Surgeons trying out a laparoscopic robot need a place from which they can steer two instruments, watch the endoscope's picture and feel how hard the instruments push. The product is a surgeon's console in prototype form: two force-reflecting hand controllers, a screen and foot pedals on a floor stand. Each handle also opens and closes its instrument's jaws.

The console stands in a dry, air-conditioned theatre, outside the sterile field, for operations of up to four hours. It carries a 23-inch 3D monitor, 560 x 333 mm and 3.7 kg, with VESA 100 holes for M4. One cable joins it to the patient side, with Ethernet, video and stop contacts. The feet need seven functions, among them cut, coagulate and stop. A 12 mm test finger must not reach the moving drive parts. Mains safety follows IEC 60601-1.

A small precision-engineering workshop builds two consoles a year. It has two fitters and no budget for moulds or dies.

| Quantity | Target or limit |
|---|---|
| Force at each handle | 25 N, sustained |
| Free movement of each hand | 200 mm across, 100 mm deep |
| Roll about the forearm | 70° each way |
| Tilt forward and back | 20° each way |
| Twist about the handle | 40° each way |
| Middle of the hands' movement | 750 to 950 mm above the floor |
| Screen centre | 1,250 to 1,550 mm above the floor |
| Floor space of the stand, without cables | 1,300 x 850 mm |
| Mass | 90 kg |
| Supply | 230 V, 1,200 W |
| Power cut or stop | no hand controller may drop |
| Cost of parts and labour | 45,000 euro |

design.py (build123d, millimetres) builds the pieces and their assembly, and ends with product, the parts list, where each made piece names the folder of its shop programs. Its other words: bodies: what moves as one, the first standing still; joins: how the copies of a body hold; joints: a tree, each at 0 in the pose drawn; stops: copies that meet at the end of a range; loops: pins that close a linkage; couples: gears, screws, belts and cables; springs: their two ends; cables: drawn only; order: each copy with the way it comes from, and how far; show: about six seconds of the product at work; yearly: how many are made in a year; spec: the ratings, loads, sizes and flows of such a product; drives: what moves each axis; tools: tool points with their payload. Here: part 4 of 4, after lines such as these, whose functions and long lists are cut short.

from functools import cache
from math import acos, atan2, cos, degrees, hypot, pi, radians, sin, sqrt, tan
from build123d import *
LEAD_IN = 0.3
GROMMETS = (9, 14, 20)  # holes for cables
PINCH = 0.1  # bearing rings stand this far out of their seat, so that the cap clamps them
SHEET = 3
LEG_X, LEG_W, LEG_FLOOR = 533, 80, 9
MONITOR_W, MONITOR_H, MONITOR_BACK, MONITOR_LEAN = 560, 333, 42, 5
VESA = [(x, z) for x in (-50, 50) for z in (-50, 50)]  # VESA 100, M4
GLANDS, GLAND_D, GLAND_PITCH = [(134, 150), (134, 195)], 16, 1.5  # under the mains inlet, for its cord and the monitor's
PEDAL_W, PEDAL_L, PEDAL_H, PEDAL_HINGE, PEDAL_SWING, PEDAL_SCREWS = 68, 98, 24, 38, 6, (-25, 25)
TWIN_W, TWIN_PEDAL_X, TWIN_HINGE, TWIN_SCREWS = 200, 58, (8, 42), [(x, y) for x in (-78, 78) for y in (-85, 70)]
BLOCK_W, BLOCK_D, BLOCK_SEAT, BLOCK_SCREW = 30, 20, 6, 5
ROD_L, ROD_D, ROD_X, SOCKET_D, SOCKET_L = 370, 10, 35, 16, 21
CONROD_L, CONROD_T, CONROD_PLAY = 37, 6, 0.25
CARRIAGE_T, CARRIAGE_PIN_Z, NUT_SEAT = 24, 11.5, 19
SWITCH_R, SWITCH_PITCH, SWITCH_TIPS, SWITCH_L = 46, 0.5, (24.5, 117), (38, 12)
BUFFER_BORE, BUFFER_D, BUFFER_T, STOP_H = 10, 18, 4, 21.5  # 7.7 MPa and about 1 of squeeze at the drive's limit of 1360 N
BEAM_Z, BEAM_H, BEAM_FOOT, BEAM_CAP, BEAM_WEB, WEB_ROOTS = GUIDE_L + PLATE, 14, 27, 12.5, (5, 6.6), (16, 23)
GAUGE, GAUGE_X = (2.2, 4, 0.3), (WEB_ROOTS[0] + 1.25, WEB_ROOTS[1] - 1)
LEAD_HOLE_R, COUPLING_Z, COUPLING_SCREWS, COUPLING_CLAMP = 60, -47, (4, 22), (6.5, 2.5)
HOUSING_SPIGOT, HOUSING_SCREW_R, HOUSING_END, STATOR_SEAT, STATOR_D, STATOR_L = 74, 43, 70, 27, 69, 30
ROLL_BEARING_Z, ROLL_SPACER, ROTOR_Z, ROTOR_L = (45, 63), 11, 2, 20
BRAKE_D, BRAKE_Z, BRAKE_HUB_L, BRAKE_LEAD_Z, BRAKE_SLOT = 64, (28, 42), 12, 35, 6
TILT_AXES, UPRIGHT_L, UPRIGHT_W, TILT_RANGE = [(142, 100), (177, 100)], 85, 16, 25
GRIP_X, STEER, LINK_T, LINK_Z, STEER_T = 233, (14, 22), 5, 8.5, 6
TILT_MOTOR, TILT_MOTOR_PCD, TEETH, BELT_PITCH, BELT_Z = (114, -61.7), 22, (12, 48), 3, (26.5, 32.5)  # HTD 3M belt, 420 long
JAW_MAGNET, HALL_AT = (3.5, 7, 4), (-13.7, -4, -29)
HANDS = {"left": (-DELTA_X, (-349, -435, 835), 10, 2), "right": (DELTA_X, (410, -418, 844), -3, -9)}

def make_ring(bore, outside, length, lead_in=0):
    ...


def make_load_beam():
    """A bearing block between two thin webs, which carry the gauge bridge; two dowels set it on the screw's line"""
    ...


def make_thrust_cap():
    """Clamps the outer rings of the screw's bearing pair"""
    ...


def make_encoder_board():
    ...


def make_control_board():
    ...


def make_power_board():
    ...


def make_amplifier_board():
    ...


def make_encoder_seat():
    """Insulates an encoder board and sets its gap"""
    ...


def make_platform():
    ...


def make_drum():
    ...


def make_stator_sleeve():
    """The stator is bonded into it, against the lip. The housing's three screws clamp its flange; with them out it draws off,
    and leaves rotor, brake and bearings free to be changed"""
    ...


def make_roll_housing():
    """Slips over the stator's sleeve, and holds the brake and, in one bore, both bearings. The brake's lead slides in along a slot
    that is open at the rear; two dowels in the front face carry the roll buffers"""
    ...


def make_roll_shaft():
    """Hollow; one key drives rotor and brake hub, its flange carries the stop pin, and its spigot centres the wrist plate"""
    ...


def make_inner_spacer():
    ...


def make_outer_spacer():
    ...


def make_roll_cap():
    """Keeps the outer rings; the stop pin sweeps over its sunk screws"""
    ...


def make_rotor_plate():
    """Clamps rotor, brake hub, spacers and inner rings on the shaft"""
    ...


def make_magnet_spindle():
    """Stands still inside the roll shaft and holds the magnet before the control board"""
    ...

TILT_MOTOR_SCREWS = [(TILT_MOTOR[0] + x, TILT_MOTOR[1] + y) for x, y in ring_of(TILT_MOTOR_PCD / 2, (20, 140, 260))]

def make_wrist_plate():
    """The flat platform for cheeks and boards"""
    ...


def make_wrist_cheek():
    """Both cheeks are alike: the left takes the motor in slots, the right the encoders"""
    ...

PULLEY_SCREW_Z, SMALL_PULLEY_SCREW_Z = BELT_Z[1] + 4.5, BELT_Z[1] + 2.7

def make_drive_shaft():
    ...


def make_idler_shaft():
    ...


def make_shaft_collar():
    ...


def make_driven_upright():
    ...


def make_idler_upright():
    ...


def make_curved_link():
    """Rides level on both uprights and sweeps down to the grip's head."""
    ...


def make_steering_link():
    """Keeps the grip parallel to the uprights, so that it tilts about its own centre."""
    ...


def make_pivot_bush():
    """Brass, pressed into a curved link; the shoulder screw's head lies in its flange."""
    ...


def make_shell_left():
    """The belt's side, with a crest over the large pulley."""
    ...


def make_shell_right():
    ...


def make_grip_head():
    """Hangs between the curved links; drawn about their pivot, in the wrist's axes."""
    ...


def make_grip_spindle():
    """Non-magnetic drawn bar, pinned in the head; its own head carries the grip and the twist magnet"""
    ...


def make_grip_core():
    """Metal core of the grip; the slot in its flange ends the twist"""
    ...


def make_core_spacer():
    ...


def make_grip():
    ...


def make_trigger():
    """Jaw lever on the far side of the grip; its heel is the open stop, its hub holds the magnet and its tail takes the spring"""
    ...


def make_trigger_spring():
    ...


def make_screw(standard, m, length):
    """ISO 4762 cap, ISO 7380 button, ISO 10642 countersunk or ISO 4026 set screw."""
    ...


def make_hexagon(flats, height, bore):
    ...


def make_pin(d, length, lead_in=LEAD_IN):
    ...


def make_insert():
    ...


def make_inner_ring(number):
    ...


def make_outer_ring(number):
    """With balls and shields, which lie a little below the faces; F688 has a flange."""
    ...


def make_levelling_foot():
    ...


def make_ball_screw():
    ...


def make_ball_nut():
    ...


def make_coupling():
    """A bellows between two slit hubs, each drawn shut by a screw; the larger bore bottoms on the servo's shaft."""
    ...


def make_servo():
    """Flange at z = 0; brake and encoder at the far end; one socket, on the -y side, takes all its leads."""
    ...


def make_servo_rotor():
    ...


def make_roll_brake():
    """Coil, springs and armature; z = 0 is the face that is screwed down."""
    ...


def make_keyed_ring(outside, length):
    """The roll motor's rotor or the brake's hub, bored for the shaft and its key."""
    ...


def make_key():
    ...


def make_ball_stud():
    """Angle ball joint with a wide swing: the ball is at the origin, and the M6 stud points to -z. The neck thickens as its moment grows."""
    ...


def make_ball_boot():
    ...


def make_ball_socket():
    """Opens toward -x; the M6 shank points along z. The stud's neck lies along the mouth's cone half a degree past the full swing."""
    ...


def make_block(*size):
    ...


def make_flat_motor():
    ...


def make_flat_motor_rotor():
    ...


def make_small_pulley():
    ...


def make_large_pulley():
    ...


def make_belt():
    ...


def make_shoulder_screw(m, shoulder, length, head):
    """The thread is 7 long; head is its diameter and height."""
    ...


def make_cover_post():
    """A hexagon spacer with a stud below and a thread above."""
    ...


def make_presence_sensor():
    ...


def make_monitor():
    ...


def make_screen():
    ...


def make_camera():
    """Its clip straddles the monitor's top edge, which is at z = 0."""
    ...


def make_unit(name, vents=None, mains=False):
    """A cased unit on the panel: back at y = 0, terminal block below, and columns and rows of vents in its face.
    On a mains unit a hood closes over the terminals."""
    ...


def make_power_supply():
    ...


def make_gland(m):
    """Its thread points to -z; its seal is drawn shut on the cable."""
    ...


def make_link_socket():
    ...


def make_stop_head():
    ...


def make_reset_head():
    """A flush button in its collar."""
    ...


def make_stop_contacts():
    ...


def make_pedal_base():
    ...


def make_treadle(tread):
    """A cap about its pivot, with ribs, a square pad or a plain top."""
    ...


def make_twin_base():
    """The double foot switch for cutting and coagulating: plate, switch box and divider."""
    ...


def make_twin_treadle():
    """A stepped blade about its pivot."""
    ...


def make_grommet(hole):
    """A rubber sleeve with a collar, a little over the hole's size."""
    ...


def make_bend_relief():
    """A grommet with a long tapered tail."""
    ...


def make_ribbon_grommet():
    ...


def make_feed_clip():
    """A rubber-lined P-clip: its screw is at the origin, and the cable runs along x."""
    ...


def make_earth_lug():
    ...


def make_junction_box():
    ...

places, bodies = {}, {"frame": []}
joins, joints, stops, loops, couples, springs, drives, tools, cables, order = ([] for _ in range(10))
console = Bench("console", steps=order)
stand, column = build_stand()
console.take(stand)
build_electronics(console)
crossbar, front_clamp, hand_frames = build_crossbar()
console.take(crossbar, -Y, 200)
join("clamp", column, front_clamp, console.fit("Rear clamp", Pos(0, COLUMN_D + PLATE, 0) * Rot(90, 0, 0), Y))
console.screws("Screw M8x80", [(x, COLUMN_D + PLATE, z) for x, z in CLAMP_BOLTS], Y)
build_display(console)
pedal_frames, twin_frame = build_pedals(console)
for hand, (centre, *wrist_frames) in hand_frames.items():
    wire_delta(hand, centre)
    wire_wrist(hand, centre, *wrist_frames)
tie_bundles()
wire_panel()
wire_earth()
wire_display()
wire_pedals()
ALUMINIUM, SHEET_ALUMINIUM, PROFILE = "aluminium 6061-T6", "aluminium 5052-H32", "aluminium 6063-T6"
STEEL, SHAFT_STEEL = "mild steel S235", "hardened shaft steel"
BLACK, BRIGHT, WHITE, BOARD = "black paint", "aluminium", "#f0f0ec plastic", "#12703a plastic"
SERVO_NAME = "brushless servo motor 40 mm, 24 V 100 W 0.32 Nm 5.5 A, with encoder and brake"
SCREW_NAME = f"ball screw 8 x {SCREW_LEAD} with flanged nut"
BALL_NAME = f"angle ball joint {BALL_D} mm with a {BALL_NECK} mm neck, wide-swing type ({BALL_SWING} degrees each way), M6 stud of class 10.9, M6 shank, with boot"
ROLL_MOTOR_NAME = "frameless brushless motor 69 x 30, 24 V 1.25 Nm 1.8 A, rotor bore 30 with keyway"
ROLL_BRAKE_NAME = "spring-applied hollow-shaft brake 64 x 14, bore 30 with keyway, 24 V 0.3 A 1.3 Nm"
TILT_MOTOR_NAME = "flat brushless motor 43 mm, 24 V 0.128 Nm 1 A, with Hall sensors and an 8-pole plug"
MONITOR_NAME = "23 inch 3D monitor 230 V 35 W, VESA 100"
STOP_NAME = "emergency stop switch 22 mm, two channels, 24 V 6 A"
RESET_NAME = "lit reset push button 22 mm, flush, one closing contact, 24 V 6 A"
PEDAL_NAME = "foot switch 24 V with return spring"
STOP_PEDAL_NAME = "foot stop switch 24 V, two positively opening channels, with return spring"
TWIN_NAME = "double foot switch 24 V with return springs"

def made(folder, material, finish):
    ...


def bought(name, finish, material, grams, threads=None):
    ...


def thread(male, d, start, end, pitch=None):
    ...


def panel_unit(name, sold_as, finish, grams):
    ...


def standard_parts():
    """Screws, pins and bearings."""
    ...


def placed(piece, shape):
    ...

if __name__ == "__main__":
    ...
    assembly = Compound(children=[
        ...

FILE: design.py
        *placed("Load beam", make_load_beam()),  # Load beam
        *placed("Thrust cap", make_thrust_cap()),  # Thrust cap
        *placed("Encoder board", make_encoder_board()),  # Encoder board
        *placed("Control board", make_control_board()),  # Control board
        *placed("Power board", make_power_board()),  # Power board
        *placed("Amplifier board", make_amplifier_board()),  # Amplifier board
        *placed("Encoder seat", make_encoder_seat()),  # Encoder seat
        *placed("Platform", make_platform()),  # Platform
        *placed("Drum", make_drum()),  # Drum
        *placed("Stator sleeve", make_stator_sleeve()),  # Stator sleeve
        *placed("Roll housing", make_roll_housing()),  # Roll housing
        *placed("Roll shaft", make_roll_shaft()),  # Roll shaft
        *placed("Inner spacer", make_inner_spacer()),  # Inner spacer
        *placed("Outer spacer", make_outer_spacer()),  # Outer spacer
        *placed("Roll cap", make_roll_cap()),  # Roll cap
        *placed("Rotor plate", make_rotor_plate()),  # Rotor plate
        *placed("Magnet spindle", make_magnet_spindle()),  # Magnet spindle
        *placed("Wrist plate", make_wrist_plate()),  # Wrist plate
        *placed("Wrist cheek", make_wrist_cheek()),  # Wrist cheek
        *placed("Drive shaft", make_drive_shaft()),  # Drive shaft
        *placed("Idler shaft", make_idler_shaft()),  # Idler shaft
        *placed("Shaft collar", make_shaft_collar()),  # Shaft collar
        *placed("Driven upright", make_driven_upright()),  # Driven upright
        *placed("Idler upright", make_idler_upright()),  # Idler upright
        *placed("Curved link", make_curved_link()),  # Curved link
        *placed("Steering link", make_steering_link()),  # Steering link
        *placed("Pivot bush", make_pivot_bush()),  # Pivot bush
        *placed("Shell left", make_shell_left()),  # Shell left
        *placed("Shell right", make_shell_right()),  # Shell right
        *placed("Grip head", make_grip_head()),  # Grip head
        *placed("Grip spindle", make_grip_spindle()),  # Grip spindle
        *placed("Grip core", make_grip_core()),  # Grip core
        *placed("Core spacer", make_core_spacer()),  # Core spacer
        *placed("Grip", make_grip()),  # Grip
        *placed("Trigger", make_trigger()),  # Trigger
        *placed("Trigger spring", make_trigger_spring()),  # Trigger spring
        *placed("Levelling foot", make_levelling_foot()),  # Levelling foot
        *placed("Servo", make_servo()),  # Servo
        *placed("Servo rotor", make_servo_rotor()),  # Servo rotor
        *placed("Coupling", make_coupling()),  # Coupling
        *placed("Ball screw", make_ball_screw()),  # Ball screw
        *placed("Ball nut", make_ball_nut()),  # Ball nut
        *placed("Ball bushing", make_ring(8.04, 15, CARRIAGE_T, LEAD_IN)),  # Ball bushing
        *placed("Bush 8x6", make_ring(8.02, 10.03, CONROD_T, 0.2)),  # Bush 8x6
        *placed("Bush 4x6", make_ring(4.04, 6.02, STEER_T, 0.2)),  # Bush 4x6
        *placed("Buffer", make_ring(BUFFER_BORE, BUFFER_D, BUFFER_T)),  # Buffer
        *placed("Roll buffer", make_ring(3.8, 8, 3.5)),  # Roll buffer
        *placed("Tilt buffer", make_ring(4.8, 8, UPRIGHT_W)),  # Tilt buffer
        *placed("Switch nut", make_hexagon(8, 2.5, 5)),  # Switch nut
        *placed("Grooved pin", make_pin(3, 20)),  # Grooved pin
        *placed("Ribbon grommet", make_ribbon_grommet()),  # Ribbon grommet
        *placed("White grommet", make_grommet(GROMMETS[0])),  # White grommet
        *placed("Bend relief", make_bend_relief()),  # Bend relief
        *placed("Rear limit switch", make_pin(5, SWITCH_L[0])),  # Rear limit switch
        *placed("Front limit switch", make_pin(5, SWITCH_L[1])),  # Front limit switch
        *placed("Cover post", make_cover_post()),  # Cover post
        *placed("Strain gauge", make_block(*GAUGE)),  # Strain gauge
        *placed("Ball stud", make_ball_stud()),  # Ball stud
        *placed("Ball boot", make_ball_boot()),  # Ball boot
        *placed("Ball socket", make_ball_socket()),  # Ball socket
        *placed("Roll stator", make_ring(42, STATOR_D, STATOR_L, 0.5)),  # Roll stator
        *placed("Roll rotor", make_keyed_ring(41, ROTOR_L)),  # Roll rotor
        *placed("Roll brake", make_roll_brake()),  # Roll brake
        *placed("Roll brake hub", make_keyed_ring(38, BRAKE_HUB_L)),  # Roll brake hub
        *placed("Roll key", make_key()),  # Roll key
        *placed("Tilt motor", make_flat_motor()),  # Tilt motor
        *placed("Tilt motor rotor", make_flat_motor_rotor()),  # Tilt motor rotor
        *placed("Small pulley", make_small_pulley()),  # Small pulley
        *placed("Large pulley", make_large_pulley()),  # Large pulley
        *placed("Belt", make_belt()),  # Belt
        *placed("Shoulder screw", make_shoulder_screw(5, 6, 7, (10, 3.5))),  # Shoulder screw
        *placed("Rod screw", make_shoulder_screw(6, 8, CONROD_T + 2 * CONROD_PLAY, (12, 3))),  # Rod screw
        *placed("Spacer 5", make_ring(3.2, 6, 5)),  # Spacer 5
        *placed("Spacer 12", make_ring(3.2, 6, 12)),  # Spacer 12
        *placed("Hall sensor", make_block(3, 4, 1.5)),  # Hall sensor
        *placed("Jaw magnet", make_ring(*JAW_MAGNET, 0.15)),  # Jaw magnet
        *placed("Presence sensor", make_presence_sensor()),  # Presence sensor
        *placed("Monitor", make_monitor()),  # Monitor
        *placed("Screen", make_screen()),  # Screen
        *placed("Camera", make_camera()),  # Camera
        *placed("Power supply", make_power_supply()),  # Power supply
        *placed("Logic supply", make_unit("Logic supply", (2, 4), mains=True)),  # Logic supply
        *placed("Contactor", make_unit("Contactor")),  # Contactor
        *placed("Logic protector", make_unit("Logic protector")),  # Logic protector
        *placed("Safety relay", make_unit("Safety relay")),  # Safety relay
        *placed("Mains inlet", make_unit("Mains inlet", mains=True)),  # Mains inlet
        *placed("Servo drive", make_unit("Servo drive")),  # Servo drive
        *placed("Controller", make_unit("Controller")),  # Controller
        *placed("Fuse block", make_unit("Fuse block")),  # Fuse block
        *placed("Brake chopper", make_unit("Brake chopper", (2, 9))),  # Brake chopper
        *placed("Cable gland", make_gland(GLAND_D)),  # Cable gland
        *placed("Sensor cable gland", make_gland(12)),  # Sensor cable gland
        *placed("Feed cable gland", make_gland(20)),  # Feed cable gland
        *placed("Feed gland nut", make_hexagon(24, 3, 20)),  # Feed gland nut
        *placed("Feed cable clip", make_feed_clip()),  # Feed cable clip
        *placed("Gland nut", make_hexagon(22, 5, GLAND_D)),  # Gland nut
        *placed("Link socket", make_link_socket()),  # Link socket
        *placed("Socket nut", make_hexagon(27, 4, 22)),  # Socket nut
        *placed("Stop button", make_stop_head()),  # Stop button
        *placed("Stop contacts", make_stop_contacts()),  # Stop contacts
        *placed("Reset button", make_reset_head()),  # Reset button
        *placed("Reset contacts", make_stop_contacts()),  # Reset contacts
        *placed("Pedal base", make_pedal_base()),  # Pedal base
        *placed("Treadle", make_treadle("ribs")),  # Treadle
        *placed("Plain treadle", make_treadle("plain")),  # Plain treadle
        *placed("Stop pedal base", make_pedal_base()),  # Stop pedal base
        *placed("Stop treadle", make_treadle("pad")),  # Stop treadle
        *placed("Twin base", make_twin_base()),  # Twin base
        *placed("Yellow treadle", make_twin_treadle()),  # Yellow treadle
        *placed("Blue treadle", make_twin_treadle()),  # Blue treadle
        *placed("Grommet 9", make_grommet(GROMMETS[0])),  # Grommet 9
        *placed("Grommet 14", make_grommet(GROMMETS[1])),  # Grommet 14
        *placed("Grommet 20", make_grommet(GROMMETS[2])),  # Grommet 20
        *placed("Earth stud", make_pin(4, 10)),  # Earth stud
        *placed("Earth lock washer", make_ring(4.3, 8, 0.5)),  # Earth lock washer
        *placed("Earth lug", make_earth_lug()),  # Earth lug
        *placed("Junction box", make_junction_box()),  # Junction box
        *placed("Encoder magnet", make_pin(6, 2.5, 0.15)),  # Encoder magnet
        *placed("Small magnet", make_pin(3, 2, 0.15)),  # Small magnet
        *placed("Nut M4", make_hexagon(7, 3.2, 4)),  # Nut M4
        *placed("Thin nut M6", make_hexagon(10, 3, 6)),  # Thin nut M6
        *placed("Insert M3", make_insert()),  # Insert M3
        *placed("Button screw M3x8", make_screw("ISO7380", 3, 8)),  # Button screw M3x8
        *placed("Button screw M3x10", make_screw("ISO7380", 3, 10)),  # Button screw M3x10
        *placed("Button screw M3x12", make_screw("ISO7380", 3, 12)),  # Button screw M3x12
        *placed("Button screw M4x10", make_screw("ISO7380", 4, 10)),  # Button screw M4x10
        *placed("Button screw M6x20", make_screw("ISO7380", 6, 20)),  # Button screw M6x20
        *placed("Countersunk screw M3x8", make_screw("ISO10642", 3, 8)),  # Countersunk screw M3x8
        *placed("Countersunk screw M3x12", make_screw("ISO10642", 3, 12)),  # Countersunk screw M3x12
        *placed("Cover screw M3x8", make_screw("ISO7380", 3, 8)),  # Cover screw M3x8
        *placed("Inner ring 608", make_inner_ring("608")),  # Inner ring 608
        *placed("Inner ring 688", make_inner_ring("688")),  # Inner ring 688
        *placed("Inner ring 696", make_inner_ring("696")),  # Inner ring 696
        *placed("Inner ring 706", make_inner_ring("706")),  # Inner ring 706

        *placed("Inner ring 6806", make_inner_ring("6806")),  # Inner ring 6806
        *placed("Inner ring F688", make_inner_ring("F688")),  # Inner ring F688
        *placed("Outer ring 608", make_outer_ring("608")),  # Outer ring 608
        *placed("Outer ring 688", make_outer_ring("688")),  # Outer ring 688
        *placed("Outer ring 696", make_outer_ring("696")),  # Outer ring 696
        *placed("Outer ring 706", make_outer_ring("706")),  # Outer ring 706
        *placed("Outer ring 6806", make_outer_ring("6806")),  # Outer ring 6806
        *placed("Outer ring F688", make_outer_ring("F688")),  # Outer ring F688
        *placed("Pin 3x10", make_pin(3, 10)),  # Pin 3x10
        *placed("Pin 3x14", make_pin(3, 14)),  # Pin 3x14
        *placed("Pin 4x8", make_pin(4, 8)),  # Pin 4x8
        *placed("Pin 4x16", make_pin(4, 16)),  # Pin 4x16
        *placed("Pin 5x30", make_pin(5, 30)),  # Pin 5x30
        *placed("Pin 5x45", make_pin(5, 45)),  # Pin 5x45
        *placed("Screw M2x8", make_screw("ISO4762", 2, 8)),  # Screw M2x8
        *placed("Screw M2.5x8", make_screw("ISO4762", 2.5, 8)),  # Screw M2.5x8
        *placed("Screw M3x10", make_screw("ISO4762", 3, 10)),  # Screw M3x10
        *placed("Screw M3x12", make_screw("ISO4762", 3, 12)),  # Screw M3x12
        *placed("Screw M3x16", make_screw("ISO4762", 3, 16)),  # Screw M3x16
        *placed("Screw M3x25", make_screw("ISO4762", 3, 25)),  # Screw M3x25
        *placed("Screw M4x6", make_screw("ISO4762", 4, 6)),  # Screw M4x6
        *placed("Screw M4x8", make_screw("ISO4762", 4, 8)),  # Screw M4x8
        *placed("Screw M4x10", make_screw("ISO4762", 4, 10)),  # Screw M4x10
        *placed("Screw M4x12", make_screw("ISO4762", 4, 12)),  # Screw M4x12
        *placed("Screw M4x14", make_screw("ISO4762", 4, 14)),  # Screw M4x14
        *placed("Screw M4x16", make_screw("ISO4762", 4, 16)),  # Screw M4x16
        *placed("Screw M6x70", make_screw("ISO4762", 6, 70)),  # Screw M6x70
        *placed("Screw M8x16", make_screw("ISO4762", 8, 16)),  # Screw M8x16
        *placed("Screw M8x30", make_screw("ISO4762", 8, 30)),  # Screw M8x30
        *placed("Screw M8x80", make_screw("ISO4762", 8, 80)),  # Screw M8x80
        *placed("Set screw M3x5", make_screw("ISO4026", 3, 5)),  # Set screw M3x5
        *placed("Set screw M4x5", make_screw("ISO4026", 4, 5)),  # Set screw M4x5
    ])

product = {
    "name": "Surgeon's console of a laparoscopic robot",
    "yearly": 2,
    "pieces": {
        "Beam": made("beam", STEEL, BLACK),
        "Beam floor": made("beam_floor", STEEL, BLACK),
        "Beam doubler": made("beam_doubler", STEEL, BLACK),
        "Leg top": made("leg_top", STEEL, BLACK),
        "Leg side": made("leg_side", STEEL, BLACK),
        "Foot plate": made("foot_plate", STEEL, BLACK),
        "Column": made("column", PROFILE, BLACK),
        "Column cap": made("column_cap", "PETG", "black plastic"),
        "Monitor bracket": made("monitor_bracket", STEEL, BLACK),
        "Shelf": made("shelf", STEEL, BLACK),
        "Shelf bracket left": made("shelf_bracket_left", STEEL, "zinc steel"),
        "Shelf bracket right": made("shelf_bracket_right", STEEL, "zinc steel"),
        "Panel": made("panel", SHEET_ALUMINIUM, BLACK),
        "Light plate": made("light_plate", "acetal (POM)", "#dedcdc plastic"),
        "Dark plate": made("dark_plate", "acetal (POM)", "#262044 plastic"),
        "Pedal guard": made("pedal_guard", SHEET_ALUMINIUM, BRIGHT),
        "Guard rod": made("guard_rod", "stainless steel 303", "stainless steel"),
        "Rail": made("rail", PROFILE, BRIGHT),
        "Nut strip": made("nut_strip", STEEL, "zinc steel"),
        "Front clamp": made("front_clamp", ALUMINIUM, BRIGHT),
        "Rear clamp": made("rear_clamp", ALUMINIUM, BRIGHT),
        "Clamp spacer": made("clamp_spacer", ALUMINIUM, BRIGHT),
        "Front wing": made("front_wing", ALUMINIUM, BRIGHT),
        "Rear wing": made("rear_wing", ALUMINIUM, BRIGHT),
        "Coupling guard": made("coupling_guard", ALUMINIUM, BRIGHT),
        "Wing post": made("wing_post", ALUMINIUM, BRIGHT),
        "Delta cover": made("delta_cover", "PETG", "#dcdcee plastic"),
        "Bearing cheek": made("bearing_cheek", ALUMINIUM, BRIGHT),
        "Crank": made("crank", "aluminium 7075-T6", BRIGHT),
        "Lever": made("lever", "aluminium 7075-T6", BRIGHT),
        "Crank shaft": made("crank_shaft", "stainless steel 303", "stainless steel"),
        "Cross piece": made("cross_piece", ALUMINIUM, BRIGHT),
        "Rod": made("rod", ALUMINIUM, BRIGHT),
        "Stop block": made("stop_block", ALUMINIUM, BRIGHT),
        "Belt guard": made("belt_guard", "PET", "clear"),
        "Guide": made("guide", SHAFT_STEEL, "steel"),
        "Carriage": made("carriage", ALUMINIUM, BRIGHT),
        "Connecting rod": made("connecting_rod", "aluminium 7075-T6", BRIGHT),
        "Sensing platform": made("sensing_platform", ALUMINIUM, BRIGHT),
        "Load beam": made("load_beam", "aluminium 7075-T6", BRIGHT),
        "Thrust cap": made("thrust_cap", "stainless steel 304", "stainless steel"),
        "Encoder board": made("encoder_board", "FR4", BOARD),
        "Control board": made("control_board", "FR4", BOARD),
        "Power board": made("power_board", "FR4", BOARD),
        "Amplifier board": made("amplifier_board", "FR4", BOARD),
        "Encoder seat": made("encoder_seat", "PETG", WHITE),
        "Platform": made("platform", ALUMINIUM, BRIGHT),
        "Drum": made("drum", "PETG", "#dcdcee plastic"),
        "Stator sleeve": made("stator_sleeve", ALUMINIUM, BRIGHT),
        "Roll housing": made("roll_housing", ALUMINIUM, "black anodised aluminium"),
        "Roll shaft": made("roll_shaft", "aluminium 7075-T6", BRIGHT),
        "Inner spacer": made("inner_spacer", ALUMINIUM, BRIGHT),
        "Outer spacer": made("outer_spacer", ALUMINIUM, BRIGHT),
        "Roll cap": made("roll_cap", ALUMINIUM, BRIGHT),
        "Rotor plate": made("rotor_plate", ALUMINIUM, BRIGHT),
        "Magnet spindle": made("magnet_spindle", ALUMINIUM, BRIGHT),
        "Wrist plate": made("wrist_plate", ALUMINIUM, BRIGHT),
        "Wrist cheek": made("wrist_cheek", ALUMINIUM, BRIGHT),
        "Drive shaft": made("drive_shaft", "stainless steel 303", "stainless steel"),
        "Idler shaft": made("idler_shaft", "stainless steel 303", "stainless steel"),
        "Shaft collar": made("shaft_collar", ALUMINIUM, BRIGHT),
        "Driven upright": made("driven_upright", ALUMINIUM, BRIGHT),
        "Idler upright": made("idler_upright", ALUMINIUM, BRIGHT),
        "Curved link": made("curved_link", ALUMINIUM, BRIGHT),
        "Steering link": made("steering_link", ALUMINIUM, BRIGHT),
        "Pivot bush": made("pivot_bush", "brass C360", "brass"),
        "Shell left": made("shell_left", "PETG", WHITE),
        "Shell right": made("shell_right", "PETG", WHITE),
        "Grip head": made("grip_head", ALUMINIUM, BRIGHT),
        "Grip spindle": made("grip_spindle", "stainless steel 303", "stainless steel"),
        "Grip core": made("grip_core", ALUMINIUM, BRIGHT),
        "Core spacer": made("core_spacer", ALUMINIUM, BRIGHT),
        "Grip": made("grip", "PETG", WHITE),
        "Trigger": made("trigger", "PETG", WHITE),
        "Trigger spring": made("trigger_spring", "stainless steel 304", "stainless steel"),
        "Levelling foot": bought("levelling foot M8, 40 mm pad", "black plastic", "steel", 45, [thread(True, 8, (0, 0, LEG_FLOOR), (0, 0, LEG_FLOOR + 16))]),
        "Servo": bought(SERVO_NAME, "black paint", "aluminium", 560),
        "Servo rotor": bought(SERVO_NAME, "steel", "steel", 90),
        "Coupling": bought("bellows coupling 19 x 26 with clamp hubs, bores 6 and 8, 2 Nm", BRIGHT, "aluminium", 14,
                           [thread(False, 2.5, (COUPLING_CLAMP[0], -0.5, z), (COUPLING_CLAMP[0], -6.5, z)) for z in COUPLING_SCREWS]),
        "Ball screw": bought(SCREW_NAME, "steel", "steel", 60, [thread(True, 6, (0, 0, BEAM_Z + BEAM_H), (0, 0, BEAM_Z + BEAM_H + PINCH + 4))]),
        "Ball nut": bought(SCREW_NAME, "steel", "steel", 75),
        "Ball bushing": bought("linear ball bushing LM8UU 8 x 15 x 24", "steel", "steel", 15),
        "Bush 8x6": bought("PTFE-lined plain bush 8 x 10 x 6", "bronze", "bronze", 1.3),
        "Bush 4x6": bought("sintered bronze bush 4 x 6 x 6", "bronze", "bronze", 0.7),
        "Buffer": bought("polyurethane rubber buffer ring 10 x 18 x 4, 90 Shore A", "black rubber", "rubber", 0.85),
        "Roll buffer": bought("rubber buffer ring 3.8 x 8 x 3.5, 90 Shore A", "black rubber", "rubber", 0.17),
        "Tilt buffer": bought("rubber buffer sleeve 4.8 x 8 x 16, 70 Shore A", "black rubber", "rubber", 0.6),
        "Switch nut": {"bought": "ISO4035 M5x0.5"},
        "Grooved pin": bought("grooved pin ISO 8741 3 x 20, stainless A2, not magnetic", "stainless steel", "stainless steel", 1.1),
        "Ribbon grommet": bought("oval rubber grommet for a 10.6 x 4.8 slot", "black rubber", "rubber", 0.15),
        "White grommet": bought("white nitrile rubber grommet for a 9 mm hole", WHITE, "rubber", 0.4),
        "Bend relief": bought("white nitrile rubber bend relief for a 9 mm hole, 62 long", WHITE, "rubber", 3.5),
        "Rear limit switch": bought("magnetic proximity switch M5 x 0.5, 38 long, contactless, 24 V", "steel", "steel", 4, [thread(True, 5, (0, 0, 0), (0, 0, SWITCH_L[0]), SWITCH_PITCH)]),
        "Front limit switch": bought("magnetic proximity switch M5 x 0.5, 12 long, contactless, 24 V", "steel", "steel", 1.5, [thread(True, 5, (0, 0, 0), (0, 0, SWITCH_L[1]), SWITCH_PITCH)]),
        "Cover post": bought("hexagon spacer M3 x 19, male and female", "brass", "brass", 4, [thread(True, 3, (0, 0, 0), (0, 0, -6)), thread(False, 3, (0, 0, 19), (0, 0, 12))]),
        "Strain gauge": bought("miniature foil strain gauge 350 ohm, one grid 0.8 long, along the web", "#c8862a plastic", "polyimide", 0.004),
        "Ball stud": bought(BALL_NAME, "steel", "steel", 11, [thread(True, 6, (0, 0, BLOCK_W / 2 - ROD_X), (0, 0, BLOCK_W / 2 - ROD_X - 7.5))]),
        "Ball boot": bought(BALL_NAME, "black rubber", "rubber", 0.7),
        "Ball socket": bought(BALL_NAME, "zinc steel", "steel", 15, [thread(True, 6, (0, 0, SOCKET_L), (0, 0, SOCKET_L + 14))]),
        "Roll stator": bought(ROLL_MOTOR_NAME, "copper", "steel", 270),
        "Roll rotor": bought(ROLL_MOTOR_NAME, "steel", "steel", 80),
        "Roll brake": bought(ROLL_BRAKE_NAME, "zinc steel", "steel", 165),
        "Roll brake hub": bought(ROLL_BRAKE_NAME, "steel", "steel", 35),
        "Roll key": bought("parallel key DIN 6885 A 3 x 3 x 28", "steel", "steel", 1.9),
        "Tilt motor": bought(TILT_MOTOR_NAME, "black paint", "steel", 110, [thread(False, 3, (x - TILT_MOTOR[0], y - TILT_MOTOR[1], 0), (x - TILT_MOTOR[0], y - TILT_MOTOR[1], -5.5)) for x, y in TILT_MOTOR_SCREWS]),
        "Tilt motor rotor": bought(TILT_MOTOR_NAME, "steel", "steel", 35),
        "Small pulley": bought("timing pulley HTD 3M, 12 teeth, bore 4", BRIGHT, "aluminium", 3.3, [thread(False, 3, (0, 6.5, SMALL_PULLEY_SCREW_Z), (0, 2, SMALL_PULLEY_SCREW_Z))]),
        "Large pulley": bought("timing pulley HTD 3M, 48 teeth, bore 8", BRIGHT, "aluminium", 32, [thread(False, 4, (0, -9, PULLEY_SCREW_Z), (0, -4, PULLEY_SCREW_Z))]),
        "Belt": bought("timing belt HTD 420-3M-6", "black rubber", "rubber", 6),
        "Shoulder screw": bought("shoulder screw 6 x 7, M5, class 12.9", "steel", "steel", 4.4, [thread(True, 5, (0, 0, 0), (0, 0, -7))]),
        "Rod screw": bought("low-head shoulder screw 8 x 6.5, M6, class 12.9", "steel", "steel", 6.4, [thread(True, 6, (0, 0, 0), (0, 0, -7))]),
        "Spacer 5": bought("nylon spacer 3.2 x 6 x 5", WHITE, "PA6", 0.12),
        "Spacer 12": bought("nylon spacer 3.2 x 6 x 12", WHITE, "PA6", 0.3),
        "Hall sensor": bought("linear Hall sensor 5 V, 31 mV/mT, flat TO-92 case", "black plastic", "plastic", 0.1),
        "Jaw magnet": bought("neodymium ring magnet 7 x 3.5 x 4, N42, magnetised across its diameter", "steel", "NdFeB", 0.87),
        "Presence sensor": bought("reflective optical hand sensor 5 V", "black plastic", "plastic", 0.7),
        "Monitor": bought(MONITOR_NAME, "black plastic", "ABS", 3100, [thread(False, 4, (x, MONITOR_BACK, z), (x, MONITOR_BACK - 9, z)) for x, z in VESA]),
        "Screen": bought(MONITOR_NAME, "#5a58a8 plastic", "LCD panel", 600),
        "Camera": bought("USB camera 5 V with spring clip", "black plastic", "ABS", 80),
        "Power supply": panel_unit("Power supply", "medical power supply 230 V to 24 V 42 A 1000 W, 100 A peak, with terminal hood", "zinc steel", 1600),
        "Logic supply": panel_unit("Logic supply", "medical power supply 230 V to 24 V 4 A 96 W, with terminal hood", "zinc steel", 290),
        "Logic protector": panel_unit("Logic protector", "electronic fuse block 24 V, eight current-limiting ways of 0.5 to 2 A", "black plastic", 130),
        "Contactor": panel_unit("Contactor", "double safety contactor 24 V 63 A with mirror contacts", "#4d4518 plastic", 560),
        "Fuse block": panel_unit("Fuse block", "fuse block 24 V 100 A, nine ways, with through terminals", "black plastic", 180),
        "Brake chopper": panel_unit("Brake chopper", "brake chopper 24 V with resistor, 50 W, 600 W peak", "black paint", 200),
        "Cable gland": {"bought": "GLAND M16", "finish": "black plastic"},
        "Sensor cable gland": {"bought": "GLAND M12", "finish": "black plastic"},
        "Feed cable gland": bought("cable gland M20 x 1.5 with strain relief, for 6 to 12 mm", "black plastic", "PA6", 12, [thread(True, 20, (0, 0, 0), (0, 0, -8), GLAND_PITCH)]),
        "Feed gland nut": bought("lock nut M20 x 1.5 for a cable gland", "steel", "brass", 4.7, [thread(False, 20, (0, 0, 0), (0, 0, 3), GLAND_PITCH)]),
        "Feed cable clip": bought("rubber-lined cable clamp (P-clip) for 10 mm, 12 wide, M4", "zinc steel", "steel", 5),
        "Gland nut": bought("lock nut M16 x 1.5 for a cable gland", "black plastic", "PA6", 1.3, [thread(False, GLAND_D, (0, 0, 0), (0, 0, 5), GLAND_PITCH)]),
        "Link socket": bought("hybrid panel socket 22 mm: Ethernet, video coax and twelve poles 24 V 2 A", "steel", "brass", 55, [thread(True, 22, (0, 0, 0), (0, 0, -20), 1.5)]),
        "Socket nut": bought("lock nut M22 x 1.5", "steel", "brass", 8, [thread(False, 22, (0, 0, 0), (0, 0, 4), 1.5)]),
        "Safety relay": panel_unit("Safety relay", "two-channel safety relay 24 V 6 A with monitored manual reset, six safety contacts and a signal contact", "#d9a514 plastic", 350),
        "Mains inlet": panel_unit("Mains inlet", "closed mains entry unit 230 V 10 A with switch, fuses, filter, earth stud and terminal hood", BRIGHT, 450),
        "Servo drive": panel_unit("Servo drive", "servo drive 24 V 8 A, 20 A peak, with brake output", "black paint", 300),
        "Controller": panel_unit("Controller", "real-time control computer 24 V 30 W with CAN, Ethernet, USB, video input, HDMI, 24 V inputs, relay outputs and a two-channel hardware watchdog", "black paint", 1300),
        "Stop button": bought(STOP_NAME, "red plastic", "PA6", 30, [thread(True, 22, (0, 0, 0), (0, 0, -20), 1.5)]),
        "Stop contacts": bought(STOP_NAME, "black plastic", "PA6", 35, [thread(False, 22, (0, 0, -SHEET), (0, 0, -22), 1.5)]),
        "Reset button": bought(RESET_NAME, "#2f7fe0 plastic", "PA6", 16, [thread(True, 22, (0, 0, 0), (0, 0, -20), 1.5)]),
        "Reset contacts": bought(RESET_NAME, "black plastic", "PA6", 30, [thread(False, 22, (0, 0, -SHEET), (0, 0, -22), 1.5)]),
        "Pedal base": bought(PEDAL_NAME, "black plastic", "ABS", 110, [thread(False, 3, (0, y, 0), (0, y, 8)) for y in PEDAL_SCREWS]),
        "Treadle": bought(PEDAL_NAME, "black plastic", "ABS", 35),
        "Plain treadle": bought(PEDAL_NAME, "black plastic", "ABS", 35),
        "Stop pedal base": bought(STOP_PEDAL_NAME, "black plastic", "ABS", 120, [thread(False, 3, (0, y, 0), (0, y, 8)) for y in PEDAL_SCREWS]),
        "Stop treadle": bought(STOP_PEDAL_NAME, "black plastic", "ABS", 40),
        "Twin base": bought(TWIN_NAME, "#d4d4d2 paint", "aluminium", 1100, [thread(False, 3, (x, y, 0), (x, y, 8 if y > 0 else 4)) for x, y in TWIN_SCREWS]),
        "Yellow treadle": bought(TWIN_NAME, "#e6c400 plastic", "ABS", 40),
        "Blue treadle": bought(TWIN_NAME, "#2f7fe0 plastic", "ABS", 40),
        "Grommet 9": bought("rubber grommet for a 9 mm hole", "black rubber", "rubber", 0.4),
        "Grommet 14": bought("rubber grommet for a 14 mm hole", "black rubber", "rubber", 0.7),
        "Grommet 20": bought("rubber grommet for a 20 mm hole", "black rubber", "rubber", 1),
        "Earth stud": {"bought": "STUD M4x10"},
        "Earth lock washer": bought("serrated lock washer DIN 6798 A4.3", "steel", "steel", 0.1),
        "Earth lug": bought("ring lug M4 for the earth wire", "brass", "brass", 0.5),
        "Junction box": bought("foot switch interface box, USB 5 V", "#b9b9b6 plastic", "ABS", 180),
        "Encoder magnet": {"bought": "MAGNET 6x2.5"},
        "Small magnet": {"bought": "MAGNET 3x2"},
        "Nut M4": {"bought": "ISO4032 M4"},
        "Thin nut M6": {"bought": "ISO4035 M6"},
        "Insert M3": {"bought": "INSERT M3x4"},
        **standard_parts(),
    },
    "bodies": bodies,
    "joins": joins,
    "joints": joints,
    "stops": stops,
    "loops": loops,
    "couples": couples,
    "springs": springs,
    "drives": drives,
    "tools": tools,
    "cables": cables,
    "order": order,
    "show": [
        {"move": {"left 1 crank": 30, "left 2 crank": 42, "left 3 crank": 18, "right 1 crank": 32, "right 2 crank": 0, "right 3 crank": 58, "left roll": -10, "right roll": 3, "pedal 2": 6}, "seconds": 1.5},
        {"move": {"left 1 crank": 42, "left 2 crank": 36, "left 3 crank": 8, "right 1 crank": 44, "right 2 crank": -4, "right 3 crank": 46, "left roll": 30, "right roll": -45,
                  "left tilt": 18, "right tilt": -12, "left twist": 25, "right twist": -25, "pedal 2": 0}, "seconds": 1.3},
        {"move": {"left jaw": 40, "right jaw": 40, "coagulation pedal": 6}, "seconds": 0.6},
        {"move": {"left 1 crank": 12, "left 2 crank": 40, "left 3 crank": 26, "right 1 crank": 14, "right 2 crank": 14, "right 3 crank": 52, "left roll": -55, "right roll": 45,
                  "left tilt": -20, "right tilt": 28, "left twist": -25, "right twist": 25, "coagulation pedal": 0, "cut pedal": 6}, "seconds": 1.5},
        {"move": {f"{hand} {axis}": 0 for hand in HANDS for axis in ("1 crank", "2 crank", "3 crank", "roll", "tilt", "twist", "jaw")} | {"cut pedal": 0}, "seconds": 1.5},
    ],
    "spec": {
        "grams": 66000,
        "volts": 230,
        "watts": 1200,
        "mates": [["Monitor bracket-1", "VESA 100"]],
    },
}
